Subject: Robotic lawn mower for our online range

Hello,

We sell garden machines online and want a robotic lawn mower for private gardens of up to 2,500 m², with no boundary wire to bury. Returns hurt us most: crushed corners, water inside, and whole machines sent back for one worn part. We plan 60,000 a year at a shelf price near 2,500 euros, which leaves about 700 euros for parts and assembly.

It should mow that area within 12 hours, charging included, and run for 2.6 hours on a charge at an average of 65 W. Our battery supplier's packs are 21.6 V. We need a cut at least 210 mm wide, at any height from 25 to 60 mm set from the phone, on slopes up to 40%.

The mower ships assembled, as one parcel. It must stay within 780 x 620 x 350 mm and 22 kg, and survive ordinary parcel handling. The place where it is carried must take 200 N, and the front a push of 300 N.

It lives outdoors and gets hosed down, so IP66. It must satisfy IEC 60335-2-107, including stopping when it is lifted or when someone hits the stop button. Owners should change blades and battery at home with ordinary hand tools. Please also provide a sealed outlet for an edge trimmer that we will sell later; it draws up to 5 A at battery voltage.

Our maker moulds plastics and assembles outdoor appliances, and buys in castings and metal parts. Its line has no welding, for plastic or metal, and assembly is by hand with power screwdrivers.

Regards,
Product management

# The design

## What the lawn asks for

**Area.** With 200 mm lanes at a mean 0.6 m/s, the mower covers 430 m² an hour. 2,500 m² takes 5.8 hours of mowing, so two recharges must fit into the remaining six.

**Slope.** At the 22 kg limit on 40%, gravity pulls with 80 N and rolling resistance, taken as 10%, adds 20 N. Two wheels of 122.5 mm radius need 100 × 0.1225 / 2 = 6.1 N·m each.

**Knocks.** I take five times half the mower's weight on one wheel: 5 × 98 = 490 N at 20 kg.

## Where the weight and the cut go

| Choice | Taken | Alternative | Why it loses |
|---|---|---|---|
| Running gear | two driven rear wheels, two front casters | four driven wheels | two more hub motors with wheels, over 3 kg each, in place of 1 kg of casters: over 24 kg |
| Drive | motors in the hubs | geared motors inboard | 3,000 rpm to 62 rpm needs about 48:1, so there are two gearboxes more to pay for, and to wear |
| Cutter | one disc with six pivoting blades | two small discs | a second motor, seal and hub, against the price aim |
| Blades | free to swing | rigid bar | a stone stops the whole bar; a 2.6 g blade folds back |
| Cutting height | the cutter alone moves | the chassis moves | about 1.5 kg to lift, against about 13 for everything above the wheels |
| Water barrier | tub and lid inside a loose skin | sealed outer skin | every panel seam, window and button would need a seal |

The origin lies on the ground under the rear axle. The casters swivel 448 mm ahead of it and the disc turns 240 mm ahead, 50 mm right of centre to cut nearer that edge. A caster wheel sweeps 80 mm round its swivel and passes the disc guard by about 12 mm.

Satellite positioning finds the lawn's border; one front and two side cameras watch for obstacles. No wire is needed.

## Wheels that are also motors

Each motor gives 6.5 N·m rated and 13 peak, and turns at up to 62 rpm, or 0.8 m/s. The magnet ring turns in a die-cast drum on two 6201 bearings; the stator sits on a fixed 12 mm axle. A 6 mm bore takes the motor's lead through the axle into the tub.

- **Bending:** the wheel's middle stands 66.5 mm outside the axle's clamp, where a flat leaves a section modulus of 139 mm³. 490 N × 66.5 mm / 139 mm³ = 234 MPa.
- **Torque:** peak torque prises at a 7.2 mm wide flat with 13 / 0.0036 = 3.6 kN. Four M5 screws clamp it with about 10 kN.
- **Casters:** with no welding, a welded fork is out. One bent 8 mm rod carries each wheel from one side. 490 N at 50 mm gives 500 MPa, so the rod is hardened.

The caster stems can drop 8 mm. When the nose is lifted they fall, and a magnet on each leaves its sensor. Lifted by the tail, where the grip is, they stay loaded, and a tilt sensor that allows 40% lets the rear axle rise 448 × 0.37 = 166 mm. The drive wheels need a sensor too, which stops the disc as they unload.

## The disc and its lift

The blade tips run on 118.5 mm radius: a 237 mm cut. At 2,700 rpm each blade pulls on its screw with about 21 N.

The motor stands in a cup that slides on two 12 mm rods, moved by a 10 x 1.5 screw. Its 3° thread angle holds the height without a brake. Screw and weight both pull off the rods' line, so at a friction of 0.35 lifting takes 2.4 times the moving weight, about 35 N. The lift is rated at 120 N. A bellows follows the 50 mm travel and keeps water out.

## Touching and stopping

The bumper moves 10 mm against two springs. Both wheels braking at rated torque give 106 N, which stops 19.8 kg from 0.3 m/s in 8.4 mm, and 22 kg in 9.3; to be tested on wet grass, with the sensor's delay. From 0.8 m/s it takes 60 mm and the bumper bottoms, so the cameras slow the mower first, and the controller keeps to 0.3 m/s whenever one of them is dirty, dark or dead. Down a 40% slope, 106 + 20 − 80 = 46 N stops 22 kg in 22 mm, so there the controller must keep below 0.2 m/s or the bumper needs more travel. The same holds where grip falls short: 106 N is already 0.55 of the whole weight at 19.8 kg, and the casters carry part of that.

The stop cap moves magnets over two Hall switches through a closed roof. Either channel cuts the drive to all motors until the OK key is pressed.

## Keeping the hose out

A 4.8 mm sponge seal lies in a 3.5 mm groove, squeezed by 27% under 15 screws. The leads from hood, headlight, cameras, charging contacts, trimmer outlet and satellite antenna each have a sealed socket in the lid: seven M12 and one coaxial. A membrane vent evens the pressure.

## Materials for 60,000 a year

| Pieces | Material | Process | What it asks of the shape |
|---|---|---|---|
| Tub, lid, hatch, guards | PP-GF30 | injection moulding | 3.5 mm walls on tub and lid; caster towers reamed afterwards |
| Outer panels | ASA | injection moulding | draft, mostly 3 mm walls, hidden gates |
| Bumper | PP | injection moulding | springs held in moulded troughs |
| Windows, light guide | PC | injection moulding | polished moulds |
| Wheel rims, motor cup, disc | PA6-GF30 | injection moulding | ribs; cup's guide seats reamed |
| Drive tyres | TPU | injection moulding | parted between two rows of lugs |
| Hub drums and covers | aluminium A380 | die casting | 0.5 mm left for turning |
| Axles | stainless steel 420 | turned, milled, ground | made from thick-walled tube |
| Caster arms | 42CrMo4 | bent, drilled, hardened | one bend radius |
| Blades | stainless steel 420 | stamped, hardened, ground | flat, alike on both edges |
| Nose bracket | galvanised DX51D | stamped | two bent feet |

The price aim decides the skin: ASA coloured in the mass stands sunlight and needs no paint.

Battery, motors, bearings, cameras, antennas and connectors are bought.

## Leads, assembly and service

The blade motor's lead hangs in a free loop for the lift. The lid's own leads have slack, so it can be held above the tub while they are plugged in.

1. Fit casters, cutter lift and bellows to the tub, then the finished wheels and their clamps.
2. Fit the boards, lay the seal, plug in the lid's leads and screw the lid down. The battery goes in from below.
3. Fit antenna, cameras and nose, then the complete hood.
4. Add bumper, side guard and tail, and last the disc guard, disc and blades.

Blades come off with a 3 mm hex key. The battery lies behind a hatch with eight cross-recess screws and plugs itself in.

## Check against the brief

- **No boundary wire:** met by layout; positioning under trees to be tested.
- **2,500 m² in 12 hours:** about 9.6 hours with two 1.9 hour charges, by daylight and with clean cameras; mean speed to be tested. At 0.3 m/s mowing alone takes 11.6 hours, and charging carries it past 12. The buyer has yet to say whether daylight hours will do; if not, a longer bumper travel must allow more speed.
- **2.6 hours at 65 W, 21.6 V:** met by the sum with a new pack: 21.6 V × 10 Ah / 65 W = 3.3 h. A pack of 8 Ah would give 2.66 h if it could be emptied fully, with nothing left for ageing. Of the 216 Wh, 169 suffice; how many seasons the other 47 Wh cover, less what the brakes will take, is to be tested, and steep lawns shorten the run. Twelve 21700 cells of 5 Ah take 142 x 65 x 43 mm in two layers; the pack's 160 x 84 x 54 mm hold them and leave a strip for its socket and protection board.
- **Cut width and height:** met, 237 mm and 20 to 70 mm. The lift is powered and the mower has Wi-Fi and mobile radio; setting the height from the phone is to be tested with the app.
- **40% slope:** 5.5 N·m needed at 19.8 kg, but up to 6.1 of the rated 6.5 if the brakes bring the mower to 22 kg; rolling resistance, which must then stay under 13%, motor heat on long climbs and tyre grip to be tested.
- **Size and mass:** size met for the bare mower, 698 x 550 x 307 mm; the packing has 41, 35 and 21 mm a side, to be drop-tested. The 19.8 kg as drawn leave 2.2 kg for the brakes and the parcel's packing; whether that is enough is still to be weighed.
- **Carrying, 200 N:** the grip liner presses up on the shell's posts, with about 100 N on each of the inner two; six screws hold the shell to the lid, and the rear pair takes more than the whole load, as the grip lies behind it. To be tested, and with the finished mower's own weight if that passes 200 N.
- **Front push, 300 N:** the springs take a part, the bumper's stops the rest; to be tested.
- **Parcel handling:** tyres, wheel covers and bumper stand outermost at the back, sides and front, so the packing can bear there; to be tested. At 216 Wh the pack makes it dangerous goods (UN 3481), which the carrier must accept.
- **IP66 and IEC 60335-2-107:** to be tested; stopping when lifted is not met at the tail.
- **Blades and battery at home:** met, with a 3 mm hex key and a cross-head screwdriver; new blade screws each time, as their thread lock wears.
- **One worn part:** a drive tyre comes off with its rim by ten screws, a caster wheel by one, with the tub shut; the screwdriver's access is to be tried.
- **Trimmer outlet:** provided, a sealed socket behind a cover in the left flank. It is rated 5 A, with nothing to spare; heating at full load to be tested.
- **No welding, hand assembly:** no welding, met; screws, snaps, presses and glue, with one potted board and six heat-set inserts. Pressing, potting and heating need more than power screwdrivers: the maker must confirm the tools, or buy those groups in.
- **60,000 a year:** served by moulding, die casting and stamping.
- **Cost:** not costed; parts and assembly must be priced against the 700 euros before release. The single disc, unpainted skin and bent caster arms serve it.

One danger I don't accept: there is no holding brake, so a stopped mower can creep down a bank on its shorted windings. Each drive wheel needs a spring-applied brake that holds 80 × 0.1225 / 2 = 4.9 N·m; its mass counts against the 22 kg and the grip's 200 N, and the current that keeps it released against the 65 W. A pair commonly takes 20 W or more at full current, so once released it must be held on a fraction of that.

Trade-offs I accept: the cutter does not float over humps. A strip of about 107 mm stays uncut along a wall on the right, and 207 mm on the left, where the trimmer plugs in; until that is sold, the owner trims by hand.

The model below has neither the brakes nor the drive wheels' lift sensor yet. Where a brake fits beside each hub motor, and how an axle that is clamped fast can show its load, have to be worked out. I hold the model's release for both.

design.py (build123d, millimetres) builds the pieces and their assembly, and ends with product, the parts list, where each made piece names the folder of its shop programs. Its other words: bodies: what moves as one, the first standing still; joins: how the copies of a body hold; joints: a tree, each at 0 in the pose drawn; lifted: off the floor for this move; stops: copies that meet at the end of a range; couples: gears, screws, belts and cables; rolls: how it runs on the floor; springs: their two ends; cables: drawn only; order: each copy with the way it comes from, and how far; show: about six seconds of the product at work; along: threaded on before the wire is fixed; slings: cloth or cord fast to two bodies; yearly: how many are made in a year; spec: the ratings, loads, sizes and flows of such a product; turn: leaves its place by turning; drives: what moves each axis; tools: tool points with their payload. Part 1 of 5:

FILE: design.py
"""Robotic lawn mower with two hub motors, two casters and a six-blade disc on a powered lift.

+x is the mower's right, +y is forward; the origin lies on the ground under the rear axle.
"""

import math
from functools import cache
from itertools import accumulate

from build123d import *


ADD, CUT, CLIP = Mode.ADD, Mode.SUBTRACT, Mode.INTERSECT
SIDES = (1, -1)

# ---- Mouldings and their screws
WALL = 3  # outer skin
HEAVY_WALL = 3.5  # tub, lid and bumper
FILLET, HEAVY_FILLET = 1.5, 1.8  # inside corners, half the wall
DRAFT = 1
SHUT_OFF = 5  # lean of an edge that a mould's parting steps along
SEAM = 0.5  # gap between two panels
BOND = 0.1  # glue line
GRIP = 0.09  # interference of a gear or nut in a moulding
CRUSH = 0.12  # height of the ribs that a hard part crushes in its seat
BOSS, PILOT, CLEAR = 8.5, 3.1, 4.4  # for the 3.9 housing screws
SMALL_BOSS, SMALL_PILOT, SMALL_CLEAR = 6.4, 2.3, 3.3  # for the 2.9 board screws
HEAD_ROOM = 9.5  # well for a screw's head and the driver

# ---- Hull: stations from the nose to the tail. Foot (x, y), crease (x, y, z), top edge (x, y[, z])
HEIGHT, HULL_FOOT_Z, HULL_CAP_Z = 307, 100, 330
STATIONS = [
    ((0, 564), (0, 552, 178), (0, 490, 209)),
    ((52, 561), (50, 549, 179), (42, 488, 209)),
    ((99, 553), (95, 540, 182), (80, 482, 210)),
    ((137, 537), (130, 522, 185), (110, 470, 218)),
    ((168, 509), (159, 497, 189), (139, 455, 233)),
    ((195, 477), (188, 468, 195), (163, 437)),
    ((218, 442), (211, 436, 200), (170, 408)),
    ((229, 402), (223, 400, 208), (173, 378)),
    ((232, 350), (227, 350, 220), (174, 338)),
    ((233, 280), (228, 280, 235), (174, 275)),
    ((234, 210), (227, 210, 247), (173, 208)),
    ((233, 158), (220, 160, 255), (169, 160)),
    ((224, 100), (206, 105, 263), (161, 108)),
    ((204, 42), (187, 50, 269), (147, 55)),
    ((180, -20), (166, -12, 276), (130, 1)),
    ((153, -69), (141, -57, 283), (110, -40)),
    ((111, -95), (104, -83, 288), (82, -59)),
    ((54, -102), (52, -92, 290), (41, -65)),
    ((0, -104), (0, -94, 290), (0, -66)),
]
# On the right the top cover flares out to meet the display pod
RIGHT_STATIONS = {
    6: ((218, 442), (211, 436, 202), (180, 413)),
    7: ((229, 402), (223, 400, 214), (195, 384)),
    8: ((232, 350), (227, 350, 230), (208, 343)),
    9: ((233, 280), (228, 280, 238), (201, 277)),
    10: ((234, 210), (227, 210, 247), (179, 208)),
}
BROW = [(0, 531), (45, 529), (82, 520), (113, 499), (139, 471)]  # the top cover's front edge
COVER_TAIL = [(131, 28), (112, 10), (82, 1), (40, -3), (0, -4)]  # its rear edge, ahead of the grip opening
SPINE = [(-110, 302), (-60, 305.5), (20, HEIGHT), (116, 301), (250, 286), (394, 264.5), (496, 246), (570, 231)]  # crown: y, z
CROWN_DROP, CROWN_AT, CROWN_POWER = 12, 163, 2.4  # the crown falls so much at this x
SHELL_Z = 138.5  # lower edge of the flanks
ARCH = [(145, SHELL_Z), (136, 164), (121, 189), (99, 214), (70, 233), (40, 243), (-20, 254), (-60, 261), (-110, 266)]  # wheel arch and underside of the bridge: y, z
LEDGE_DROP, LEDGE_W, LEDGE_Y = 4.5, 22, (70, 424)  # ledge under the top cover
NOSE_X, NOSE_Y, NOSE_Z = 160, 425, 122.5  # seams of the nose panel
HOOD_POSTS = [(186, 105, 254), (190, 240, 246), (190, 385, 220)]  # the shell stands on the lid here
COVER_SCREWS = [(147, 96), (-147, 96), (-162, 300), (194, 300), (-159, 395), (166, 412)]
COVER_SEAT = 16  # depth of their seats under the crown
GRIP_SCREWS, GRIP_SEAT_Z, GRIP_END_Y = [(40, -79), (132, -32)], 277, 20
BAY, BAY_DEPTH = [(160, 143, 4), (283, 143, 4), (283, 261, 4), (160, 277, 4)], 2.6  # expansion bay in the left flank: y, z
BAY_SLOT = (112, 5, 2, 221.5, 150)  # finger slot in its cover
BAY_PEGS, BAY_PEG_D, BAY_PEG_TIP = [(175, 170), (268, 170), (197, 222), (268, 222)], 5.6, -217
BAY_GROMMET, BAY_SEAT = (8, 5, 12, 1.5, 1.8), 1.6  # hole, bore, flange, panel, flange's thickness; depth of its seat
BAY_PORT = (205, 192, 30)  # y, z and size of the way to the trimmer socket
SIDE_WINDOW = (66, 32)
FLANK_SEAM = (311, 1, 0.6)  # upright seam behind the left window: y, width, depth
LEFT_EYE, RIGHT_EYE = (-227.6, 348, 191), (236.4, 286, 210)  # middle of each side window

# ---- Top cover and controls
COVER_SIDES = (-174.3, 208.8)  # its edges run straight where it is widest
SKIRT_Y, SKIRT_GAP = 30, 3  # the cover's rear wall reaches down ahead of the grip opening
CONTROLS_X = -11
SCOOP = [(-60, 140, 8), (40, 140, 8), (58, 440, 8), (-78, 440, 8)]
SCOOP_Z, SCOOP_SLOPE = 281, 3.9  # floor at its rear edge, and its fall in degrees
STOP_Y, STOP_SIZE, STOP_TOP, STOP_TRAVEL = 198, (72, 42, 11), 290, 4
STOP_MAGNET_X, STOP_MAGNET_Z = 22, 266.2  # 13 mT at the switch when released, 47 mT when pressed
STOP_POSTS = [(x, y) for x in (-20, 20) for y in (-21.3, 21.3)]  # they land on the key housing, over posts of the lid
KEY_Y, KEY_PITCH, KEY_SIZE, KEY_TOP = 240, 26, (17, 14, 5), 280
KEY_SKIN, KEY_SWITCH, KEY_PLAY = 0.8, 5, 0.6  # membrane, height of a switch and the gap over it
COLLAR_Z = 268  # underside of the collars round stop cap and keys
KEY_BOARD_Z, KEY_BOARD_AT, KEY_BOARD = 256.5, (CONTROLS_X, 213), (100, 80)  # top face, middle and size
KEY_ROOM, KEY_WALL, POTTING = 2, 2, 3.5  # room over the key board, wall of its housing, resin under it
KEY_EARS, KEY_EAR_T = [(x, y) for x in (-58, 58) for y in (-33, 33)], 2.5
MAT_WALL, MAT_GROOVE = 1.6, (1.3, 3)  # the key mat's frame is squeezed by 19% in a groove of this width and depth
STOP_SPRING_D, STOP_SPRING_Z = 7, STOP_TOP - 7  # its upper end
POD_PLAN = [(52, 182, 26), (234, 182, 8), (234, 349, 8), (52, 349, 26)]
POD_TOP, POD_FALL = 306, (0.058, 0.135)  # height at the inner rear corner, fall along x and y
POD_FLARE, POD_BEZEL, POD_GLASS, POD_RIM = 4.4, 8, 2, 3
POD_SEAM = (8, 0.7)  # step round its top: how far down, and how wide
RING_STRIP, RING_LEAD = (1.2, 2.7), (224.2, 266)  # the status light stands on edge under the rim: thickness, height; way for its lead
POD_SCREWS = [(74, 236), (74, 322), (134, 197), (170, 334)]
POD_SEAT = 9
MATRIX, MATRIX_AT = (116, 104, 4), (98, 84)  # on the pod's face

# ---- Nose
LIGHT_DROP, LIGHT_T, LIGHT_LEAN, LIGHT_X, LIGHT_FOOT = (WALL + BOND, 15), 4, 6, 157, 223.5  # the light guide lies between these depths under the crown
VISOR_LEAN, VISOR_INSET, VISOR_T, VISOR_X, VISOR_FOOT = 14, -3.2, 2.5, 146, 194
FRONT_EYE_Z, FRONT_WINDOW = 209, (84, 22)
DOCK_Z, DOCK_MOUTH, DOCK_THROAT, DOCK_Y = 141, (128, 32, 10), (62, 20, 3), (560, 541, 524)  # mouth, throat and floor of the docking slot
CONTACT_X, CONTACT_W, CONTACT_T, CONTACT_LEAD_X = 19, 8, 0.6, 10.5  # its screw, width, thickness and lead
BRACKET_Y, BRACKET_T = 510, 1.5  # front face of the nose bracket
NOSE_SCREWS = [(114, 140), (-114, 140), (30, 186), (-30, 186)]  # x, z

# ---- Bumper: outer wall and the inner edge of its top, from the middle of the nose
BUMPER_OUT = [(0, 575), (55, 572), (105, 562), (148, 542), (181, 518), (211, 487), (236, 455), (248, 412), (252, 350), (254, 280), (255, 210), (256, 140)]
BUMPER_Z, BUMPER_SHOULDER, BUMPER_TOP, BUMPER_END = 70, 127, 138, 153
END_WALL_X = 218.5  # inner edge of each end wall, at its top
BUMPER_BEVEL, BUMPER_NOTCH = [14, 14, 14, 15, 18, 21, 23, 22, 21, 22, 22, 23], 16
FLUTES, FLUTE_Y, FLUTE_PITCH, FLUTE_DEPTH = 6, 196, 30, 7
BUMPER_TRAVEL = 10  # the mower stops in 8.4 from 0.3 m/s, to which its cameras slow it near an obstacle
BUMPER_POSTS = [(s * 186, y) for s in SIDES for y in (176, 332)]
TONGUE_X, TONGUE_Y, TONGUE_POSTS = 42, 436, [(s * 26, 448) for s in SIDES]
BUMPER_SPRING, BUMPER_SPRING_AT = (9, 34), (26, 484, 116)  # diameter and fitted length; rear end
SPRING_FIN, SPRING_SLACK = (3.4, 8), 1  # a fin of the tub takes each spring off the rear wall of its trough, by so much
BUMPER_WASHER = (16, 1.5)
BUMPER_MAGNET_Y, BUMPER_WIRE, STOP_WIRE = 458, 1, 0.7

# ---- Rear panel and fenders
REAR_Y, REAR_DEPTH, DECK_Y, REAR_BEVEL = -112, 25, 6, 3
DECK_SKIRT_Z = 212  # lower edge of the deck's skirts, which rises behind the tyres
REAR_FRAME = [(75, 100, 60), (207, 70, 7), (207, 236, 7), (75, 215.5, 60)]  # right half: x, z, radius
RECESS_MOUTH = [(110, 136, 14), (230, 99, 8), (230, 210, 8), (110, 182, 14)]
RECESS_FLOOR = [(136, 133, 8), (230, 108, 8), (230, 194, 8), (136, 180, 8)]
RECESS_DEPTH, RECESS_END = 13, 197
RECESS_CAP = [(141, 143, 7), (166, 136, 20), (196.5, 136, 1), (196.5, 184, 1), (166, 184, 20), (141, 177, 7)]
BADGE, BADGE_Z, BADGE_DEPTH, BADGE_BEVEL = (120, 34, 12), 160, 5, 8
RIB_PITCH, RIB_GAP, RIBS_X, GROUND_CLEARANCE = 27, 10.5, 157, 70
REAR_SCREWS = [(s * x, BADGE_Z) for s in SIDES for x in (158, 36)]  # under caps and badge
REAR_SEAT_Y = -92
FENDER_X = 146  # each fender is drawn on the sloping deck, from this place on its rear edge
FENDER_ARC = [(4, 8.5), (30, 18.5), (56, 25), (85, 24.5), (105, 18), (126, 5)]  # upper face: outward, up
FENDER_PLAN = [(-60, 1, 5), (30, 1, 40), (62, -7, 40), (120, -7, 9), (120, 193, 9), (71, 193, 5), (62, 120, 60), (20, 68, 25), (-60, 57, 8)]
FENDER_EDGE, FENDER_WALL, FENDER_HEEL, FENDER_ROUND = 5.5, 2.5, 19, 2.5
FENDER_SCREWS = [(-44, 30), (2, 14), (2, 50)]

# ---- Drive wheels, drawn along z, which points outward from the middle of the tyre
AXLE_Z, TRACK = 122.5, 479
TYRE_W, TREAD_R, TYRE_BORE, TYRE_LIP = 56, 115.5, 111.5, 107.5
LUGS, LUG_ROOT, LUG_TIP = 18, 17, 5  # in each of two staggered rows
SPLINES, STRETCH = 12, 2.3  # between tyre and rim; the tyre's bore is moulded so much under the rim's radius
WEB_Z = (20, 23.5)  # the rim's web
TYRE_FLANGE, FLANGE_SQUEEZE = (102, 1.7), 0.2  # inner radius and thickness of the tyre's flange, which the wheel cover clamps to the web
COVER_CROWN, SPOKES = 35.5, 5
WHEEL_WINDOW = [(52, -48), (94, -5), (94, 18), (35, 0)]  # radius and angle of its corners
WHEEL_SCALLOP, SCALLOP_DEPTH = [(66, 26), (103, 25), (103, 62)], 1.2  # between the windows; it runs out toward the rim
WHEEL_COVER_SEAT = 16
GATE_SINK = 0.6  # a gate's stub lies so far below a face that mates
# Hub motor
DRUM_BORE, DRUM_WALL, DRUM_FACE, DRUM_FLANGE = 144, 3.2, -21, 172
MAGNET_W, MAGNET_BORE, STATOR_D = 22, 134, 133
HUB_BEARING, HUB_BEARING_Z, HUB_SEAT = (12, 18.4, 32, 10), (-23, 12), 31.98  # 6201 with seals: bore, inner ring, outside, width; its seats are N7
HUB_SEAL, HUB_SEAL_Z = (12, 28, 7), -30.2
HUB_COVER_T, HUB_BOSS, HUB_NOSE, HUB_SPIGOT = 4, 39, (86, -31.5), (143.94, -13.5)
HUB_SCREW_R, HUB_SCREWS, RIM_SCREW_R, WHEEL_COVER_R = 80, 6, 33, 96
O_RING, O_RING_Z, O_GROOVE = (140, 2), -17.5, (140.8, 2.7)
AXLE_D, AXLE_BORE, AXLE_END, AXLE_COLLAR, STATOR_SEAT, STATOR_FLAT = 12, 6, -114, 17, 15, 6.5
AXLE_FLAT, CLAMP_X, CLAMP, CLAMP_HOLES = 4.8, 152, (42, 40, 5), (24, 22)  # four M5 press the flat with 10 kN; peak torque prises with 3.6
SADDLE, SADDLE_HOLES, SADDLE_DEPTH = (46, 78, 4), (32, 66), 10  # peak torque pulls each of its screws in the tub with 100 N
SADDLE_RIB, SADDLE_RIBS = (4, 17, 20), ((7.5, 72), (21, 50))  # thickness, depth and length of the crest; place and length of each pair, either side of the tub's webs
AXLE_PLUG = (11, 8, 8, 6)  # body, its length, nose, its length; it passes the 12 mm bearing, seal and gland
AXLE_SOCKET = (16, 14)  # length, and reach of its arm
END_FLOAT, CLAMP_GAP = 0.2, 0.3  # between the hub's bearings; under the clamp, so that its screws draw it onto the flat
LEAD_SLOT, LEAD_SLOT_W = (-9.5, -3.5), 5
GLAND_HOLE, GLAND_D, GLAND_X = 20, 56, (184, 207)

# ---- Casters
CASTER_AT, CASTER_TOE, TRAIL = (117, 448), 5, 30
CASTER_R, CASTER_W, CASTER_BORE, CASTER_GROOVES = 50, 49, 37, 36
ARM_D, ARM_OFFSET, ARM_BEND, ARM_Z = 8, 40, 12, (112, 194)  # the arm crosses over the wheel and ends at these heights
ARM_ROD = 7.94  # 5/16 inch, so that the bearings still slide on after hardening and coating
CASTER_BEARING, CASTER_BEARING_Z = (8, 12.5, 22, 7), (-10, 9)  # 608 with seals
WHEEL_FLOAT = 0.4  # the axle screw draws up on the arm's end and leaves the wheel this play
ARM_THREAD, ARM_DRILL = (4, 9), (3.3, 11.5)  # size and depth of its M4 thread and of the drilled hole
CASTER_DROP, CASTER_TOWER_Z, STEM_CAP = 8, 172, (15, 18)  # the stem is guided over 44, and drops by its weight up to a friction of 0.8
SPRAY_SKIRT = (17, 22, 119)  # keeps mud off the lower bush: bore, outside, lower edge
TOWER_SCREW, TOWER_CAP_T, TOWER_D = 17, 3, 16
TOWER_SKIRT, TOWER_RING, TOWER_GLAND = 6, (16, 2), (19.2, 4.2)  # the cap reaches so far down over the tower; its O-ring, squeezed by 0.45 in a bore of this size and depth
RING_LEAD_IN = (1.8, 15)  # length and angle, on the tower and in the cap's mouth, ISO 3601-2
BUSH_12, BUSH_8, BUSH_6, BUSH_FLANGE = (12, 14, 9, 20), (8, 10, 10, 15), (6, 8, 6, 12), 1  # bore, seat (H7), length, flange

# ---- Chassis
TUB = [(184, -74, 18), (184, 48, 20), (160, 82, 20), (160, 478, 30), (80, 494, 60)]  # right half at the rim
TUB_FLOOR, FRONT_FLOOR, RIM_Z, STEP_Y = 78, 130, 168, 100
SEAL_GROOVE, SEAL_SECTION, RIM_BAND = (5, 3.5), (4.2, 4.8), (7.5, 6.5)
LID_SCREWS = [(0, -85), *((s * x, y) for s in SIDES for x, y in ((100, -85), (195, -45), (195, 35), (171, 140), (171, 265), (171, 420), (112, 499)))]
LID = [(201, -91, 25), (201, 400, 8), (177, 408, 8), (177, 490, 40), (100, 507, 60)]
LID_ROOF = [(178, -68, 14), (178, 45, 20), (154, 79, 20), (154, 472, 16)]
ROOF_Z, DOME_Z, DOME = 200, 243, ((-31, 131), (138, 300))
BLISTER_Z, BLISTER = 213.5, ((-30, 30), (-37, 17.5))  # over each caster's tower
BATTERY, BATTERY_Y, HATCH, HATCH_GAP = (160, 84, 54), 3, (200, 122, 3), 1.4
HATCH_SCREWS = [(sx * x, BATTERY_Y + sy * y) for x, y in ((92, 33), (32, 55.5)) for sx in SIDES for sy in SIDES]
HATCH_GASKET, HATCH_GASKET_W, HATCH_GASKET_T = (174, 98, 10), 5, 2
BATTERY_PAD, BATTERY_PAD_X, BATTERY_PLAY = (10, 60, 3), 60, 2.1  # the pads fill the play
BATTERY_PLUG, BATTERY_PLUG_AT, BATTERY_PLUG_Z = (36, 12, 10), (0, 35), 141.5  # size and depth in the pack; place; seat of its flange
BATTERY_PLUG_HOLES, BATTERY_PLUG_T, BATTERY_PLUG_TOP = [(-23, 0), (23, 0)], 2.5, 6.5
PEDESTAL_Y, PEDESTAL_Z = 40, 104
GUARD_POSTS, GUARD_POST_Z = [(197, y) for y in (212, 290, 368)], 124
SIDE_GUARD = ((186, 208), (146, 390), 59)
# Each lead from outside has a sealed socket of its own in the lid: its place, and the heading of its angled plug
BULKHEADS = {"Signal": {"light": (-30, 420, 90), "front": (0, 420, 90), "left": (-100, 348, 180), "right": (105, 345, 0)},
             "Power": {"charge": (54, 420, 90), "trimmer": (-122, 165, 180)}, "Hood": {"hood": (-100, 290, 270)}}
M12_SOCKET, M12_NUT, M12_PLUG = (16, 22, 4, 15, 9), (19, 3), (12, 8.5, 19, 21.5, 29)  # M16 x 1.5, flange, its height, tail, depth; flats, height; M12 x 1, its length, body, height and length of the arm
M12_RING, M12_GROOVE, SMA_RING, SMA_GROOVE = (16, 1.5), (20, 1.15), (6.5, 1), (9, 0.78)  # O-rings under their flanges; outside and depth of each groove
COAX_AT, SMA, SMA_ARM = (-80, 100), (6.35, 8.5, 12), (15.5, 14)  # 1/4-36 thread, its end over the lid, the tail's under it; height and length of the plug's arm
RADIOS = {"mobile": ((15, 345), (110, 20)), "wifi": ((-100, 392), (56, 10))}  # printed antennas under the lid: middle, size
RADIO_Z, RADIO_T, RADIO_EDGE = 188.5, 0.8, 4  # their upper face and thickness; from each end to its screw
ANTENNA_AT, ANTENNA_Z, ANTENNA, PEDESTAL_FOOT = (0, 72), 271, (100, 76, 16), 210
SPEAKER_AT, SPEAKER, SPEAKER_LEAD, TRACKER_AT = (22, 280), (40, 5.5), (9, 280), (-112, 240)
SPEAKER_EARS, SPEAKER_Z = [(-27, 0), (27, 0)], DOME_Z + 9
VENT_AT, VENT = (100, 0), (9.4, 16)  # pressure vent: hole and cap
BRACKET_ROWS = (486, 500)  # two screws in each foot, on one gusset, keep the nose and its camera from nodding
BRACKET_FEET, BRACKET_FOOT_Z = [(s * 66, y) for y in BRACKET_ROWS for s in SIDES], 183
ROOF_RIBS, ROOF_DRAIN = (30, 125, 400), 10  # ribs across the lid; those along it stop so far short of them, and the rain runs off
CAMERA_X, CAMERA_FOOT, CAMERA_HOLES = 208, 11, 20  # side cameras: middle, foot under the lens, half pitch of the screws
SOCKET_X = -206

# ---- Cutting unit, drawn at the highest cut about its own axis but for the screw heads
CUTTER_AT, CUT_HEIGHT, LIFT_TRAVEL, CUT_WIDTH = (50, 240), 70, 50, 237
BLADES, BLADE, BLADE_R, BLADE_BEVEL, BLADE_LAND, BLADE_HOLE = 6, (35, 18, 0.6), 95, 18, 0.1, 5.3
BLADE_SCREW = (10, 2.4, 5, 1.4, 6)  # head, its height, shoulder, its length, length of the M4 thread
BLADE_SCREW_NECK, BLADE_SOCKET = (3.1, 1), (3, 2)  # relief under the shoulder; key size and depth
DISC_R, DISC_Z, DISC_T, DISC_SCREW_R = 105, 80, 3, 15
DISC_HUB, DISC_PILOT = (44, 5, 20, 15, 14), 2.5  # flange, its thickness, boss, height, pilot; the pilot's length
BLADE_INSERT = (5.6, 7.2, 8, 1)  # hole, length in the disc, head, its height
SHAFT_D, SHAFT_SHOULDER, END_WASHER = 8, 12, (12, 1)
PARALLEL_KEY_B, PARALLEL_KEY_H, PARALLEL_KEY_L, PARALLEL_KEY_CHAMFER = 2, 2, 8, 0.2  # DIN 6885 A
SHAFT_KEY_Z, KEYWAY, SHAFT_KEYWAY_W, HUB_KEYWAY_W = 93, (2.8, 5), 1.98, 2.05  # floors of the keyways in shaft and hub, from the axis; their widths, P9 and D10
BLADE_MOTOR, MOTOR_PILOT, MOTOR_SCREW_R = (57, 62), 22, 19
CUP_Z, CUP_D, CUP_WALL, CUP_FLOOR, CUP_RIM = (101, 213), 86, 2.5, 3, (98, 3)
GUARD_R, GUARD_T, GUARD_SCREW_R, GUARD_MOUTH = 126, 2.5, 35.5, (90, 3)
BELLOWS_R, BELLOWS_FOLDS, BELLOWS_T, BELLOWS_FLANGE = (48, 61), 4, 1.2, (27, 77)
BELLOWS_SCREW_R, BELLOWS_RING, RING_T = 70.5, (126, 156), 1.5
BEAD_R, BEAD, COLLAR_D = (40.2, 65), 0.3, 6.4  # ridges on cup and tub press into the bellows' flanges; the screws draw up on collars
MOTOR_RING, MOTOR_GROOVE = (48, 1.5), (2.1, 1.15)  # O-ring under the blade motor; width and depth of its groove
LEAD_CLIP_AT, P_CLIP = (100, 290), (5, 10, 1.2, 10.5)  # holds the fixed end of the blade motor's loop: lead, width, thickness, screw
RODS, ROD_D, ROD_Z = [(-40, -42), (40, -42)], 12, (133, 235)
SOCKET_Z, EAR_Z, EAR_D = 140, (191, 229), 20  # the screw stands 16 off the rods' line, 0.4 guide lengths: it lifts with 35 N at a friction of 0.35
ROD_FLOAT, END_PLAY = 0.8, 0.6  # the second rod floats sideways in its slots, and follows the cup; play over rods and screw
SCREW_AT, LEAD, NUT, NUT_Z, NUT_SEAT = (0, -58), (10, 1.5), (16, 15.5, 20, 2), 199, 7  # nut: body, its length, flange, its thickness
CIRCLIP = (15.2, 1.1, 1)  # DIN 471 for 16: groove, its width, the ring's thickness
MODULE, PINION_TEETH, WHEEL_TEETH, GEAR_Z, GEAR_W = 1, 24, 30, 228, 6
BRIDGE = [(-74, -97, 12), (42, -95, 12), (77, -34, 12), (77, 12, 10), (32, 12, 6), (26, -25, 14), (-26, -25, 14), (-44, 12, 6), (-72, 12, 10)]
BRIDGE_Z, BRIDGE_T, BRIDGE_LEGS, LEG_Z = 221, 3, [(-60, 2), (60, 2), (32, -74), (-63, -83)], 144
LIFT_MOTOR, LIFT_MOTOR_OFFSET, LIFT_MOTOR_PCD = (37, 24, 33, 44), 7, 31  # gearbox, its length, can, its length with the encoder
LIFT_MOTOR_TURN = 30  # of the line from the motor to the lead screw
HEIGHT_SENSOR, HALL_POST = (54, -14), 3

# ---- Boards: size, middle, height of the underside, screw holes
PCB = 1.6
DRIVE_BOARD, DRIVE_AT, SPREADER_Z, SPREADER_T, PAD_T = (190, 92), (0, -20), 146, 2, 3
SPREADER, THERMAL_PAD = (250, 96, 6), (126, 22, 3.5)
SPREADER_WINDOW = (18, 10, 3)  # keeps the metal clear of the battery socket's live pins
DRIVE_HOLES = [(x, y) for x in (-72, 72) for y in (-12, 39)]
MAIN_BOARD, MAIN_AT, MAIN_Z = (160, 96), (0, 374), 146
MAIN_HOLES = [(x, y) for x in (-74, 74) for y in (-42, 42)]
LINK_BOARD, LINK_AT = (56, 90), (-100, 240)
LINK_HOLES = [(x, y) for x in (-22, 22) for y in (-39, 39)]
HALL_BOARD, HALL_HOLES, BUMPER_HALL_Z = (44, 16), [(-TOWER_SCREW, 0), (TOWER_SCREW, 0)], 143
# The sockets on each board
DRIVE_PLUGS = {"left": (-42, 25), "blade": (0, 25), "right": (42, 25), "link": (-86, 39), "battery data": (-60, 39), "battery": (-42, 39), "main": (14, 39), "lift": (54, 39), "charge": (86, 39),
               "safety": (-77, 16)}
MAIN_PLUGS = {"drive": (-22, -39), "link": (-42, -41), "speaker": (-53, -41), "antenna": (-68, 8), "left": (-50, 41), "front": (-8, 41), "right": (30, 41), "mobile": (44, 3), "wifi": (44, -7)}
LINK_PLUGS = {"drive": (0, -36), "trimmer": (-18, -12), "hood": (0, 38), "light": (-21, 28), "left caster": (-21, 18), "bumper": (-21, 8), "main": (21, 28), "right caster": (21, 18), "height": (21, 4),
              "safety": (0, 28)}
HALL_PLUG = (7.5, -3.5)
KEY_LEADS = {"hood": (-40, -10, 6), "display": (40, 8, 2.5)}  # soldered to the key board: place and diameter


# ---------------------------------------------------------------- shapes that the pieces are built from
ALONG_X = Plane((0, 0, 0), x_dir=(0, 1, 0), z_dir=(1, 0, 0))  # sketches in y, z
ALONG_Y = Plane.XZ  # sketches in x, z; its heights are -y


def slope(degrees):
    return math.tan(math.radians(degrees))


def polar(r, degrees, about=(0, 0)):
    return about[0] + r * math.cos(math.radians(degrees)), about[1] + r * math.sin(math.radians(degrees))


def circle_of(r, count, start=0, about=(0, 0)):
    return [polar(r, start + k * 360 / count, about) for k in range(count)]


def oblong(w, h, r, x=0, y=0):
    return [(x - w / 2, y - h / 2, r), (x + w / 2, y - h / 2, r), (x + w / 2, y + h / 2, r), (x - w / 2, y + h / 2, r)]


def span(xs, ys, r=1):
    return oblong(abs(xs[1] - xs[0]), abs(ys[1] - ys[0]), r, sum(xs) / 2, sum(ys) / 2)


def flipped(corners):
    return [(-c[0], *c[1:]) for c in corners[::-1]]


def both(half):
    """A symmetric outline from its right half."""
    return [*half, *flipped(half)]


def outline(corners, inset=0, z=0):
    """A counter-clockwise polygon of (x, y, radius), moved inward by inset; z is a height or a function of x and y."""
    points, arcs = [Vector(c[0], c[1]) for c in corners], []
    for k, p in enumerate(points):
        a, b = (p - points[k - 1]).normalized(), (points[(k + 1) % len(points)] - p).normalized()
        turn = math.atan2(a.cross(b).Z, a.dot(b))
        left = Vector(-a.Y - b.Y, a.X + b.X) / (1 + a.dot(b))
        tip, r = p + left * inset, max(corners[k][2] - math.copysign(1, turn) * inset, 0.3) if corners[k][2] else 0
        run = r * math.tan(abs(turn) / 2)
        arcs.append((tip - a * run, tip + left.normalized() * math.copysign(r / math.cos(turn / 2) - r, turn), tip + b * run))
    arcs = [[Vector(p.X, p.Y, z(p.X, p.Y) if callable(z) else z) for p in arc] for arc in arcs]
    edges = []
    for k, arc in enumerate(arcs):
        edges += [Edge.make_three_point_arc(*arc)] if corners[k][2] else []
        edges.append(Edge.make_line(arc[2], arcs[(k + 1) % len(arcs)][0]))
    return Wire(edges)


def ruled(wires, at=Plane.XY):
    return Solid.make_loft([at * w for w in wires], ruled=True)


def drafted(corners, z0, z1, inset=0, draft=DRAFT, at=Plane.XY):
    """A block on that outline at z0, which narrows toward z1 (a negative draft widens)."""
    if not draft:
        return Solid.extrude(Face(at * outline(corners, inset, z0)), at.z_dir * (z1 - z0))
    return ruled([outline(corners, inset, z0), outline(corners, inset + abs(z1 - z0) * slope(draft), z1)], at)


def plate(corners, z0, z1, inset=0, at=Plane.XY):
    return drafted(corners, z0, z1, inset, 0, at)


def pin(xy, z0, z1, d, draft=0, at=Plane.XY):
    """A round pin of diameter d at z0, which narrows toward z1 (a negative draft widens)."""
    base = Plane(at.from_local_coords((xy[0], xy[1], z0)), x_dir=at.y_dir, z_dir=at.z_dir * math.copysign(1, z1 - z0))
    high = abs(z1 - z0)
    return Solid.make_cone(d / 2, d / 2 - high * slope(draft), high, base) if draft else Solid.make_cylinder(d / 2, high, base)


def boss(xy, tip, root, d=BOSS, at=Plane.XY):
    return pin(xy, tip, root, d, -0.7, at)


def pilot(xy, mouth, floor, d=PILOT, at=Plane.XY):
    return pin(xy, mouth, floor, d, 0.5, at)


def rib(a, b, tip, root, t=2, at=Plane.XY):
    """A rib from a to b, t thick at its tip."""
    a, b = Vector(*a[:2]), Vector(*b[:2])
    n = Vector(a.Y - b.Y, b.X - a.X).normalized() * (t / 2)
    return drafted([(p.X, p.Y, 0) for p in (a - n, b - n, b + n, a + n)], tip, root, 0, -0.6, at)


def footed_boss(xy, tip, floor, d=BOSS):
    """A boss, d across its tip, that runs into its floor with a fillet."""
    root = d / 2 + (tip - floor) * slope(0.7)
    return turned([(0, floor - 1), (root + 2 * FILLET, floor - 1), (root + 2 * FILLET, floor), (root, floor, FILLET), (d / 2, tip), (0, tip)], xy)


def footed_rib(x, ys, tip, floor, t):
    """A rib along y, t thick at its tip, that runs into its floor with a fillet."""
    root = t / 2 + (tip - floor) * slope(0.6)
    half = [(root + 2 * FILLET, floor - 1, 0), (root + 2 * FILLET, floor, 0), (root, floor, FILLET), (t / 2, tip, 0)]
    return plate(both(half), -ys[0], -ys[1], at=ALONG_Y).translate((x, 0, 0))


def ribbed_seat(xy, z0, z1, d, ribs):
    """A seat with play for a part of diameter d, which is held by crush ribs."""
    return pin(xy, z0, z1, d + 0.1).cut(*(pin(p, z0, z1, 1.2) for p in circle_of(d / 2 + 0.6 - CRUSH, ribs, 15, xy)))


def turned(profile, xy=(0, 0)):
    """A solid of revolution about z from (radius, z) corners; a third number rounds its corner."""
    face = Face(Plane.XZ * outline([(*corner, 0)[:3] for corner in profile]))
    return Solid.revolve(face, 360, Axis.Z).translate((xy[0], xy[1], 0))


def block(xs, ys, zs):
    return Solid.make_box(abs(xs[1] - xs[0]), abs(ys[1] - ys[0]), abs(zs[1] - zs[0]), Plane((min(xs), min(ys), min(zs))))


def sharp_edges(shape, inside=True):
    """The sharp inside edges of a solid, or its sharp outside edges."""
    owners, found = {}, ShapeList()
    for face in shape.faces():
        for edge in face.edges():
            owners.setdefault(edge, []).append(face)
    for edge, faces in owners.items():
        a, b = (face.normal_at(edge @ 0.5) for face in (faces[0], faces[-1]))
        if a.get_angle(b) > 30 and shape.solid().is_inside(edge @ 0.5 + (a - b) * 0.1) == inside:
            found.append(edge)
    return found


def near(edges, spot, reach):
    return edges.filter_by(lambda e: (e @ 0.5 - Vector(*spot)).length < reach)


def roots(room):
    """The closed edges where the bosses that are cut out of a room meet its walls."""
    return sharp_edges(room, inside=False).filter_by(lambda e: e.is_closed)


def top_rim(shape):
    """The edges round the faces that look up."""
    top = shape.faces().filter_by(lambda f: f.normal_at().Z > 0.5)
    return [e for e in top.edges() if sum(e in f.edges() for f in top) == 1]


def rounded(solid, radius, end=-1, axis=Axis.Z):
    """That block with the edges of its far end along the axis rounded; with end 0, of its near end."""
    return solid.fillet(radius, solid.faces().sort_by(axis)[end].edges())


def one(shape):
    return max(shape.solids(), key=lambda s: s.volume)


# ---------------------------------------------------------------- the skin
def spine(y):
    """Height of the crown on the centre line: a cubic through the rows of SPINE."""
    k = min(max(sum(y >= row[0] for row in SPINE) - 1, 0), len(SPINE) - 2)
    rate = lambda i: (SPINE[min(i + 1, len(SPINE) - 1)][1] - SPINE[max(i - 1, 0)][1]) / (SPINE[min(i + 1, len(SPINE) - 1)][0] - SPINE[max(i - 1, 0)][0])
    (y0, z0), (y1, z1) = SPINE[k], SPINE[k + 1]
    t, h = (y - y0) / (y1 - y0), y1 - y0
    return (1 + 2 * t) * (1 - t) ** 2 * z0 + t * (1 - t) ** 2 * h * rate(k) + t * t * (3 - 2 * t) * z1 + t * t * (t - 1) * h * rate(k + 1)


def crown(x, y):
    return spine(y) - CROWN_DROP * (abs(x) / CROWN_AT) ** CROWN_POWER


@cache
def under_crown(drop=0):
    """All that lies more than drop under the crown."""
    across, along = range(-260, 261, 65), range(-110, 571, 85)
    rows = [Edge.make_spline([(x, y, crown(x, y) - drop) for x in across], parameters=list(across)) for y in along]
    return Solid.extrude(Shell.make_loft([Wire([r]) for r in rows]).face(), (0, 0, -200))


def stations(side):
    return [RIGHT_STATIONS.get(k, row) if side > 0 else row for k, row in enumerate(STATIONS)]


KNOTS = [0, *accumulate(round(math.dist(a[1][:2], b[1][:2])) for a, b in zip(STATIONS, STATIONS[1:]))]


def heading(points, k, knots=KNOTS):
    """Direction of a half outline at its k-th point; it leaves and meets the centre line squarely."""
    if k == 0 or (k == len(points) - 1 and abs(points[k].X) < 1e-6):
        return Vector(1 if k == 0 else -1, 0, 0)
    if k == len(points) - 1:
        return (points[k] - points[k - 1]).normalized()
    h0, h1 = knots[k] - knots[k - 1], knots[k + 1] - knots[k]
    return ((points[k] - points[k - 1]) * (h1 / h0) + (points[k + 1] - points[k]) * (h0 / h1)).normalized()


def moved_in(points, inset, z=None, knots=KNOTS):
    ways = [heading(points, k, knots) for k in range(len(points))]
    insets = inset if isinstance(inset, list) else [inset] * len(points)
    return [Vector(p.X, p.Y, p.Z if z is None else z) + Vector(t.Y, -t.X).normalized() * i for p, t, i in zip(points, ways, insets)]


def ring(right, left, knots=KNOTS):
    """A smooth closed line through two half outlines that run from the nose to the tail."""
    edges = []
    for side, half in zip(SIDES, (right, left)):
        ends = [(half[1] - half[0]).length / (knots[1] - knots[0]), (half[-1] - half[-2]).length / (knots[-1] - knots[-2])]
        ways = [Vector(side * t.X, t.Y, t.Z) * e for t, e in zip((heading(half, 0, knots), heading(half, len(half) - 1, knots)), ends)]
        edges.append(Edge.make_spline([Vector(side * p.X, p.Y, p.Z) for p in half], ways, parameters=knots, scale=False))
    if abs(right[-1].X) > 1e-6:
        edges.insert(1, Edge.make_line(right[-1], Vector(-left[-1].X, left[-1].Y, left[-1].Z)))
    return Wire(edges)


@cache
def hull(inset=0):
    """The body's flanks and shoulders as one solid, moved inward by inset."""
    halves = []
    for side in SIDES:
        foot = [Vector(*row[0], HULL_FOOT_Z) for row in stations(side)]
        crease = [Vector(*row[1]) for row in stations(side)]
        edge = [Vector(*row[2]) if len(row[2]) == 3 else Vector(*row[2], crown(*row[2]) - 0.3) for row in stations(side)]
        past = [e + (e - c).normalized() * 9 for c, e in zip(crease, edge)]
        knee, top = [], []
        for k, (f, c, p) in enumerate(zip(foot, crease, past)):
            low, high = (c - f).cross(heading(crease, k)).normalized(), (p - c).cross(heading(crease, k)).normalized()
            knee.append(c - (low + high) * (inset / (1 + low.dot(high))))
            top.append(p - (p - c).cross(heading(past, k)).normalized() * inset)
        halves.append((moved_in(foot, inset), knee, top, moved_in(top, 2, HULL_CAP_Z)))
    return ruled([ring(right, left) for right, left in zip(*halves)])


def edge_line(side, tail=None):
    """Plan of the seam between shell and top cover; with tail, of the cover itself."""
    rows = [*BROW, *(row[2] for row in stations(side)[len(BROW):])]
    return [Vector(*p) for p in (rows[:-len(tail)] + tail if tail else rows)]


def hull_room(wall=WALL):
    """The room inside the hull, rounded behind the crease."""
    room = hull(wall)
    return room.fillet(FILLET, sharp_edges(room, inside=False).sort_by(lambda e: (e @ 0.5).Z)[2:4])


def upright(inset, z0, z1, draft, tail=None):
    """A drafted prism on that plan, moved in by inset where it meets the crown; it narrows upward."""
    lines = [edge_line(s, tail) for s in SIDES]
    return ruled([ring(*(moved_in(line, [inset + (z - crown(p.X, p.Y)) * slope(draft) for p in line], z) for line in lines)) for z in (z0, z1)])


def over_arch(lift=0):
    """All that lies above the lower edge of the shell."""
    arch = [Vector(y, z + lift) for y, z in ARCH]
    corners = [arch[-1], Vector(arch[-1].X, 340), Vector(600, 340), Vector(600, arch[0].Y), arch[0]]
    edge = Wire([Edge.make_spline(arch), *(Edge.make_line(a, b) for a, b in zip(corners, corners[1:]))])
    return Solid.extrude(Face(ALONG_X.offset(-280) * edge), (560, 0, 0))


def nose_zone(inset=0):
    """Between the two seams of the nose panel, which lean a little for draft."""
    seam = lambda y, z: NOSE_X - inset - 0.03 * (y - 500) + 0.02 * (z - 190)
    rear = lambda z: NOSE_Y + inset - 0.03 * (z - 240)
    return ruled([Wire.make_polygon([(s * seam(y, z), y, z) for s, y in ((1, rear(z)), (1, 600), (-1, 600), (-1, rear(z)))]) for z in (90, 340)])


def scoop_floor(y):
    return SCOOP_Z - (y - SCOOP[0][1]) * slope(SCOOP_SLOPE)


def scoop(grown=0):
    return ruled([outline(SCOOP, -grown * 0.45, lambda x, y: scoop_floor(y) - grown), outline(SCOOP, -24 - grown * 1.3, lambda x, y: scoop_floor(y) + 34)])


def pod_top(x, y):
    return POD_TOP - POD_FALL[0] * (x - POD_PLAN[0][0]) - POD_FALL[1] * (y - POD_PLAN[0][1])


POD_FACE = Plane((*POD_PLAN[0][:2], POD_TOP), x_dir=(1, 0, -POD_FALL[0]), z_dir=(*POD_FALL, 1))
POD_PANE = [(x - POD_PLAN[0][0], (y - POD_PLAN[0][1]) * math.hypot(1, POD_FALL[1]) - (x - POD_PLAN[0][0]) * POD_FALL[0] * POD_FALL[1], r + 4) for x, y, r in POD_PLAN]


def side_opening(eye, depth, corner=3):
    """The hole for a side window, from outside the mould to depth inside the flank."""
    side = 1 if eye[0] > 0 else -1
    return drafted(oblong(*SIDE_WINDOW, corner, eye[1], eye[2]), eye[0] - side * depth, side * 330, depth * slope(2), -2, ALONG_X)


# ---------------------------------------------------------------- outer panels
def bay_zone(inset=0):
    return drafted(BAY, -170, -330, inset + 1, -1, ALONG_X)


def flank_at(y, z, inset):
    """A point that deep in the left flank, and the flank's normal there."""
    return min(hull(inset).find_intersection_points(Axis((-300, y, z), (1, 0, 0))), key=lambda hit: hit[0].X)


@cache
def shell_side_cores():
    """What the slides form in the flanks: the bay with its peg holes and port, and the camera windows."""
    with BuildPart() as seats:
        add([pin(p, -215, -240, BAY_GROMMET[2] + 0.6, -0.5, ALONG_X) for p in BAY_PEGS])
        add(hull(BAY_DEPTH + BAY_SEAT), mode=CUT)
    with BuildPart() as bay:
        add(bay_zone())
        add(hull(BAY_DEPTH), mode=CUT)
        add(seats.part)
        add([pin(p, -215, -240, BAY_GROMMET[0], 0, ALONG_X) for p in BAY_PEGS])
        add(pin(BAY_PORT[:2], -215, -240, BAY_PORT[2], -1, ALONG_X))
    return [bay.part, side_opening(LEFT_EYE, 12), side_opening(RIGHT_EYE, 17, 0)]


def cover_seat(x, y):
    return round(crown(x, y)) - COVER_SEAT


def flank_seam():
    """A groove that follows the flank's lean and runs out over the crease."""
    y, width, depth = FLANK_SEAM
    low, high = (flank_at(y, z, depth)[0] for z in (SHELL_Z, LEFT_EYE[2]))
    section = lambda p: Wire.make_polygon([(p.X - out, y + s * (width / 2 + out), p.Z) for s, out in ((1, 0), (1, 2), (-1, 2), (-1, 0))])
    return ruled([section(low + (high - low) * k) for k in (-0.2, 2)])

@cache
def shell_blank():
    with BuildPart() as recess:
        add(upright(0, 200, 335, -DRAFT))
        add(under_crown(LEDGE_DROP), mode=CUT)
    with BuildPart() as ledge:
        add(upright(-2.5, 200, 335, -DRAFT))
        add(under_crown(LEDGE_DROP + WALL), mode=CUT)
        add(plate([(y + way * dz, crown(CROWN_AT, y) - LEDGE_DROP - dz, 0) for y, way, ends in zip(LEDGE_Y, SIDES, ((-20, 20), (20, -20))) for dz in ends], -250, 250, at=ALONG_X), mode=CLIP)  # its ends are bevelled
    with BuildPart() as backing:
        add(drafted(span((-260, -150), (BAY[0][0] - 5, BAY[1][0] + 5), 0), 320, 90))
        add(hull(BAY_DEPTH + WALL), mode=CUT)
    seats = [((s * x, y), z) for x, y, z in (*HOOD_POSTS, *((*p, GRIP_SEAT_Z) for p in GRIP_SCREWS)) for s in SIDES]
    with BuildPart() as posts:
        add([boss(p, z, 320) for p, z in seats])
        add([rib((s * (x - 18), y), (s * 250, y), z + 0.5, 320, 1.8) for x, y, z in HOOD_POSTS[:2] for s in SIDES])  # they take the weight that hangs on the grip
        add([pilot(p, z, 320) for p, z in seats], mode=CUT)
    with BuildPart() as room:
        add(hull_room())
        add(ledge.part, mode=CUT)
        add(backing.part, mode=CUT)
        add(posts.part, mode=CUT)
        add([boss(p, cover_seat(*p) - WALL, 320, BOSS + 6) for p in COVER_SCREWS], mode=CUT)
    with BuildPart() as shell:
        add(hull())
        add(over_arch(), mode=CLIP)
        add(nose_zone(), mode=CUT)
        add(flank_seam(), mode=CUT)
        add(recess.part, mode=CUT)
        add(room.part, mode=CUT)
        add(upright(LEDGE_W, 150, 336, -DRAFT), mode=CUT)
        add([boss(p, cover_seat(*p), 320, BOSS + 0.6) for p in COVER_SCREWS], mode=CUT)
        add([pin(p, cover_seat(*p) + 1, cover_seat(*p) - 5, CLEAR) for p in COVER_SCREWS], mode=CUT)
    return shell.part


def make_body_shell():
    with BuildPart() as shell:
        add(shell_blank())
        add(shell_side_cores(), mode=CUT)
    return shell.part


def make_bay_cover():
    with BuildPart() as room:
        add(hull_room(BAY_DEPTH - 0.2))
        add([pin(p, BAY_PEG_TIP, -240, BAY_PEG_D, -0.5, ALONG_X) for p in BAY_PEGS], mode=CUT)
        add([pin(p, BAY_PEG_TIP + 1, flank_at(*p, BAY_DEPTH)[0].X, BAY_PEG_D - 2.4, 0.5, ALONG_X) for p in BAY_PEGS])
    with BuildPart() as cover:
        add(bay_zone(SEAM))
        add(hull(), mode=CLIP)
        add(room.part, mode=CUT)
        add(plate(oblong(*BAY_SLOT), -220, -240, at=ALONG_X), mode=CUT)
    return cover.part


def make_grip_liner():
    """Closes the bridge from below and lines the grip opening."""
    seats = [(s * x, y) for x, y in GRIP_SCREWS for s in SIDES]
    with BuildPart() as hollow:
        add(over_arch(2.8))
        add(upright(0.4, 215, 335, 2), mode=CUT)
        fillet(sharp_edges(hollow.part, inside=False).sort_by_distance((0, 0, GRIP_SEAT_Z))[:2], FILLET)
        add([boss(p, GRIP_SEAT_Z, 225, HEAD_ROOM + 4) for p in seats], mode=CUT)
        fillet(roots(hollow.part), FILLET)
    with BuildPart() as beyond:
        add(block((-260, 260), (-105, 60), (200, 300)))
        add(hull(WALL + 0.5), mode=CUT)
        add(over_arch(7), mode=CUT)
    with BuildPart() as liner:
        add(drafted(span((-230, 230), (-102, GRIP_END_Y), 0), 230, 320))
        add(over_arch(0.3), mode=CLIP)
        add(hollow.part, mode=CUT)
        add(beyond.part, mode=CUT)
        add(upright(2.9, 210, 336, 2), mode=CUT)
        add(under_crown(0.2), mode=CLIP)
        add([boss(p, GRIP_SEAT_Z - WALL, 220, HEAD_ROOM - 1) for p in seats], mode=CUT)
        add([pin(p, GRIP_SEAT_Z + 1, GRIP_SEAT_Z - 5, CLEAR) for p in seats], mode=CUT)
    return liner.part


KEYS = [(CONTROLS_X + k * KEY_PITCH, KEY_Y) for k in (-1, 0, 1)]
KEY_POSTS = [(KEY_BOARD_AT[0] + x, KEY_BOARD_AT[1] + y) for x, y in KEY_EARS]
KEY_FOOT_Z, KEY_ROOF_Z = KEY_BOARD_Z - PCB - POTTING, KEY_BOARD_Z + KEY_ROOM + KEY_WALL
KEY_POST_Z = KEY_FOOT_Z + KEY_EAR_T
MAT_FRAME = (2 * KEY_PITCH + KEY_SIZE[0] + 9, KEY_SIZE[1] + 9, 4)
STOP_SPRING = (STOP_SPRING_D, STOP_SPRING_Z - KEY_ROOF_Z)  # diameter and fitted length


def pod_seat(x, y):
    return round(crown(x, y)) - POD_SEAT


def make_top_cover():
    with BuildPart() as skirt:
        add(drafted(span((-200, 200), (-40, SKIRT_Y), 0), 210, 330, 0, -SHUT_OFF))
        add(plate(both(REAR_FRAME), 60, -60, -SKIRT_GAP, ALONG_Y), mode=CUT)
        add(upright(SEAM + WALL, 200, 336, DRAFT, COVER_TAIL), mode=CUT)
    with BuildPart() as room:
        add(under_crown(WALL))
        add(rounded(scoop(WALL), FILLET + WALL, 0), mode=CUT)
        add(skirt.part, mode=CUT)
        fillet(sharp_edges(room.part, inside=False).filter_by(lambda e: abs(e.center().X) < CROWN_AT and 0 < e.center().Y < 500 and e.center().Z > crown(e.center().X, e.center().Y) - 2 * WALL), FILLET)
        add(drafted(oblong(*STOP_SIZE, CONTROLS_X, STOP_Y), COLLAR_Z, 290, -WALL, -DRAFT), mode=CUT)
        fillet(near(sharp_edges(room.part, inside=False), (CONTROLS_X, STOP_Y, COLLAR_Z), STOP_SIZE[0]), FILLET)
        add([boss(p, cover_seat(*p), 320, BOSS - 0.4) for p in COVER_SCREWS], mode=CUT)
        add([boss(p, pod_seat(*p) - WALL, 320, BOSS + 6) for p in POD_SCREWS], mode=CUT)
        fillet(roots(room.part), 1.2)
        add([drafted(oblong(*KEY_SIZE, *p), COLLAR_Z, 285, -2.4, -DRAFT) for p in KEYS], mode=CUT)
        add([boss(p, KEY_POST_Z, 300, SMALL_BOSS) for p in KEY_POSTS], mode=CUT)
    with BuildPart() as cover:
        add(upright(SEAM, 205, 335, DRAFT, COVER_TAIL))
        add(under_crown(), mode=CLIP)
        add(drafted(span(COVER_SIDES, (-60, 600), 0), 205, HEIGHT), mode=CLIP)
        add(rounded(scoop(), FILLET, 0), mode=CUT)
        add(room.part, mode=CUT)
        add(drafted(oblong(*STOP_SIZE, CONTROLS_X, STOP_Y), COLLAR_Z - 1, 295, -0.3, -DRAFT), mode=CUT)
        add([drafted(oblong(*KEY_SIZE, *p), COLLAR_Z - 1, 290, -0.2, -DRAFT) for p in KEYS], mode=CUT)
        add([pilot(p, KEY_POST_Z, KEY_POST_Z + 12, SMALL_PILOT) for p in KEY_POSTS], mode=CUT)
        add([pilot(p, cover_seat(*p), cover_seat(*p) + 12) for p in COVER_SCREWS], mode=CUT)
        add([boss(p, pod_seat(*p), 320, BOSS + 0.6) for p in POD_SCREWS], mode=CUT)
        add([pin(p, pod_seat(*p) + 1, pod_seat(*p) - 5, CLEAR) for p in POD_SCREWS], mode=CUT)
        add(pin(tuple(POD_FACE.from_local_coords(MATRIX_AT)), 255, 300, 14, -DRAFT), mode=CUT)  # way for the display's lead
    return cover.part


def make_stop_cap():
    top = lambda x, y: STOP_TOP - (y - STOP_Y) * slope(SCOOP_SLOPE)
    plan = oblong(*STOP_SIZE)
    lower = lambda drop: lambda x, y: top(x, y + STOP_Y) - drop
    with BuildPart() as room:
        add(ruled([outline(plan, 1.9, COLLAR_Z - 3), outline(plan, 2.5, lower(4)), outline(plan, 4, lower(2.2))]))
        add([rib(polar(7, a), polar(-7, a), STOP_SPRING_Z, 300, 1.5) for a in (0, 90)], mode=CUT)
        add([boss((s * STOP_MAGNET_X, 0), STOP_MAGNET_Z, 300, 9.4) for s in SIDES], mode=CUT)
    with BuildPart() as cap:
        add(ruled([outline(plan, 0, COLLAR_Z - 1), outline(plan, 0.4, lower(3)), outline(plan, 1.2, lower(1)), outline(plan, 3.4, lower(0))]))
        add(plate(plan, COLLAR_Z - 2, COLLAR_Z, -2.5))
        add(room.part, mode=CUT)
        add([pin((x, y), COLLAR_Z - 2, KEY_ROOF_Z + STOP_TRAVEL, 3.4, DRAFT) for x, y in STOP_POSTS])
        add(pin((0, 0), KEY_ROOF_Z + STOP_TRAVEL + 1, STOP_TOP - 1.5, 4, -0.6))  # spring guide
        add([pin((s * STOP_MAGNET_X, 0), STOP_MAGNET_Z, STOP_MAGNET_Z + 3, 6 + BOND) for s in SIDES], mode=CUT)  # magnet seats
        add([pilot((s * STOP_MAGNET_X, 0), STOP_MAGNET_Z + 3, STOP_TOP - 3, 5) for s in SIDES], mode=CUT)
    return cap.part


def make_key_mat():
    """Three keys on one silicone membrane, whose frame seals in the groove of the key housing."""
    frame = oblong(*MAT_FRAME)
    with BuildPart() as mat:
        add(drafted(frame, KEY_ROOF_Z, COLLAR_Z))
        add([drafted(oblong(*KEY_SIZE, x - CONTROLS_X, 0), COLLAR_Z, KEY_TOP, 0.1, 2) for x, _ in KEYS])
        add(drafted(frame, KEY_ROOF_Z, COLLAR_Z - KEY_SKIN, MAT_WALL), mode=CUT)
        add([drafted(oblong(*KEY_SIZE, x - CONTROLS_X, 0), COLLAR_Z - KEY_SKIN, KEY_TOP - 2.5, 2, 2) for x, _ in KEYS], mode=CUT)
        add([pin((x - CONTROLS_X, 0), KEY_BOARD_Z + KEY_SWITCH + KEY_PLAY, KEY_TOP - 2, 4, -DRAFT) for x, _ in KEYS])
    return mat.part


def key_pocket(top):
    return drafted(oblong(*KEY_BOARD, 2, *KEY_BOARD_AT), KEY_FOOT_Z, top, -0.3)


def make_key_housing():
    """A roof over the key board, which sheds the rain that passes the stop cap."""
    plan, frame, stop = oblong(*KEY_BOARD, 2, *KEY_BOARD_AT), oblong(*MAT_FRAME, CONTROLS_X, KEY_Y), (CONTROLS_X, STOP_Y)
    lip, aside = KEY_ROOF_Z + MAT_GROOVE[1], (MAT_WALL - MAT_GROOVE[0]) / 2
    with BuildPart() as groove:
        add(drafted(frame, KEY_ROOF_Z, lip + 1, aside, -0.5))
        add(drafted(frame, KEY_ROOF_Z, lip + 1, MAT_WALL - aside, 0.5), mode=CUT)
    with BuildPart() as housing:
        add(drafted(plan, KEY_FOOT_Z, KEY_ROOF_Z, -0.3 - KEY_WALL))
        add([drafted(oblong(2 * x + 10, 10, 4.5, KEY_BOARD_AT[0], KEY_BOARD_AT[1] + y), KEY_FOOT_Z, KEY_POST_Z) for x, y in KEY_EARS if x > 0])
        add([drafted(frame, KEY_ROOF_Z, lip, -1.5), pin(stop, KEY_ROOF_Z, KEY_ROOF_Z + 3.5, STOP_SPRING_D + 3.4, DRAFT)])
        add([key_pocket(KEY_BOARD_Z), drafted(plan, KEY_BOARD_Z, KEY_BOARD_Z + KEY_ROOM, 1.2)], mode=CUT)
        add([pin(p, KEY_BOARD_Z, KEY_ROOF_Z - 1, 3.4, -DRAFT) for p in around(stop, STOP_POSTS)])
        add([groove.part, drafted(frame, KEY_BOARD_Z, lip + 1, MAT_WALL + 1.4), pin(stop, KEY_ROOF_Z, KEY_ROOF_Z + 4, STOP_SPRING_D + 0.4, -3)], mode=CUT)
        add([pin(p, KEY_FOOT_Z, KEY_POST_Z, SMALL_CLEAR, -DRAFT) for p in KEY_POSTS], mode=CUT)
    return housing.part


def make_potting():
    """Resin, poured over the back of the key board and round its leads."""
    with BuildPart() as resin:
        add(key_pocket(KEY_BOARD_Z - PCB))
        add([pin((KEY_BOARD_AT[0] + x, KEY_BOARD_AT[1] + y), KEY_FOOT_Z, KEY_BOARD_Z, d) for x, y, d in KEY_LEADS.values()], mode=CUT)
    return resin.part


RIM_GATES = [(x + s * (POD_BEZEL + 0.4 + POD_RIM / 2), MATRIX_AT[1] + s * 20) for (x, _, _), s in zip(POD_PANE, SIDES)]  # under the display's rim, over pockets in the pod
RING_DEPTH = GATE_SINK + RING_STRIP[1]  # the status light stays clear of their stubs


def under_rim(width, depth, draft, top=0):
    """An upright band under the middle of the display's rim, from top down to depth; width is that of its foot."""
    line = lambda aside, drop: (POD_FACE * outline(POD_PANE, POD_BEZEL + 0.4 + POD_RIM / 2 + aside, -POD_GLASS)).translate((0, 0, -drop))
    outer, inner = (ruled([line(s * (width / 2 + depth * slope(draft)), top), line(s * width / 2, depth)]) for s in (-1, 1))
    with BuildPart() as band:
        add(outer)
        add(inner, mode=CUT)
    return band.part


@cache
def pod_blank():
    under = lambda drop: lambda x, y: pod_top(x, y) - drop
    with BuildPart() as body:
        add(hull(-0.4))
        add(under_crown(-0.3), mode=CLIP)
        add(scoop(-0.3), mode=CUT)
    with BuildPart() as room:
        add(ruled([outline(POD_PLAN, WALL - POD_FLARE, SHELL_Z - 1), outline(POD_PLAN, WALL, under(8.5)), outline(POD_PLAN, 5, under(POD_GLASS + 2.6))]))
        add(under_rim(RING_STRIP[0] + 3.8, RING_DEPTH + 2, 2), mode=CUT)
    with BuildPart() as pod:
        add(ruled([outline(POD_PLAN, -POD_FLARE, SHELL_Z), outline(POD_PLAN, 0, under(POD_SEAM[0])), outline(POD_PLAN, POD_SEAM[1], under(POD_SEAM[0] - 0.1)), outline(POD_PLAN, 1.8, under(2.4)), outline(POD_PLAN, 6, under(0))]))
        add(room.part, mode=CUT)
        add(body.part, mode=CUT)
        add([boss(p, pod_seat(*p), pod_top(*p) - 3.5, BOSS - 0.4) for p in POD_SCREWS])
        add([pilot(p, pod_seat(*p), pod_top(*p) - 5) for p in POD_SCREWS], mode=CUT)
        add(drafted(POD_PANE, -POD_GLASS - BOND, 1, POD_BEZEL + 0.3, -11, POD_FACE), mode=CUT)
        add(drafted(oblong(*MATRIX[:2], 2, *MATRIX_AT), -6, 0, -0.5, -11, POD_FACE), mode=CUT)
        add(under_rim(RING_STRIP[0] + 0.2, RING_DEPTH, DRAFT), mode=CUT)
        add([drafted(oblong(POD_RIM - 0.1, 5, 0.5, *p), -POD_GLASS - GATE_SINK, -POD_GLASS, 0, -11, POD_FACE) for p in RIM_GATES], mode=CUT)
        add(pin(RING_LEAD, pod_top(*RING_LEAD) - 8, pod_top(*RING_LEAD) - 1.5, 2.2, -DRAFT), mode=CUT)
    return pod.part


def make_display_pod():
    with BuildPart() as pod:
        add(pod_blank())
        add(side_opening(RIGHT_EYE, 12), mode=CUT)
    return pod.part


def make_display_rim():
    with BuildPart() as rim:
        add(drafted(POD_PANE, -POD_GLASS, 0, POD_BEZEL + 0.4))
        add(drafted(POD_PANE, -POD_GLASS, 0, POD_BEZEL + 0.4 + POD_RIM, -DRAFT), mode=CUT)
        add(drafted(oblong(1.8, 20, 0, POD_BEZEL + 0.4 + POD_RIM, MATRIX_AT[1]), -POD_GLASS, -0.5, 0, 15), mode=CUT)  # room for the window's gate
    return rim.part


def make_display_window():
    with BuildPart() as window:
        add(plate(POD_PANE, -POD_GLASS, 0, POD_BEZEL + 0.5 + POD_RIM))
    return window.part


def make_side_window():
    """A shallow clear tray; its rim lies on z = 0."""
    plan = oblong(*SIDE_WINDOW, 3)
    with BuildPart() as window:
        add(drafted(plan, 0, -6, BOND, 2))
        add(rounded(drafted(oblong(*SIDE_WINDOW, 3.5), 0, -4.4, 1.6, 8), 0.9, 0), mode=CUT)
    return window.part
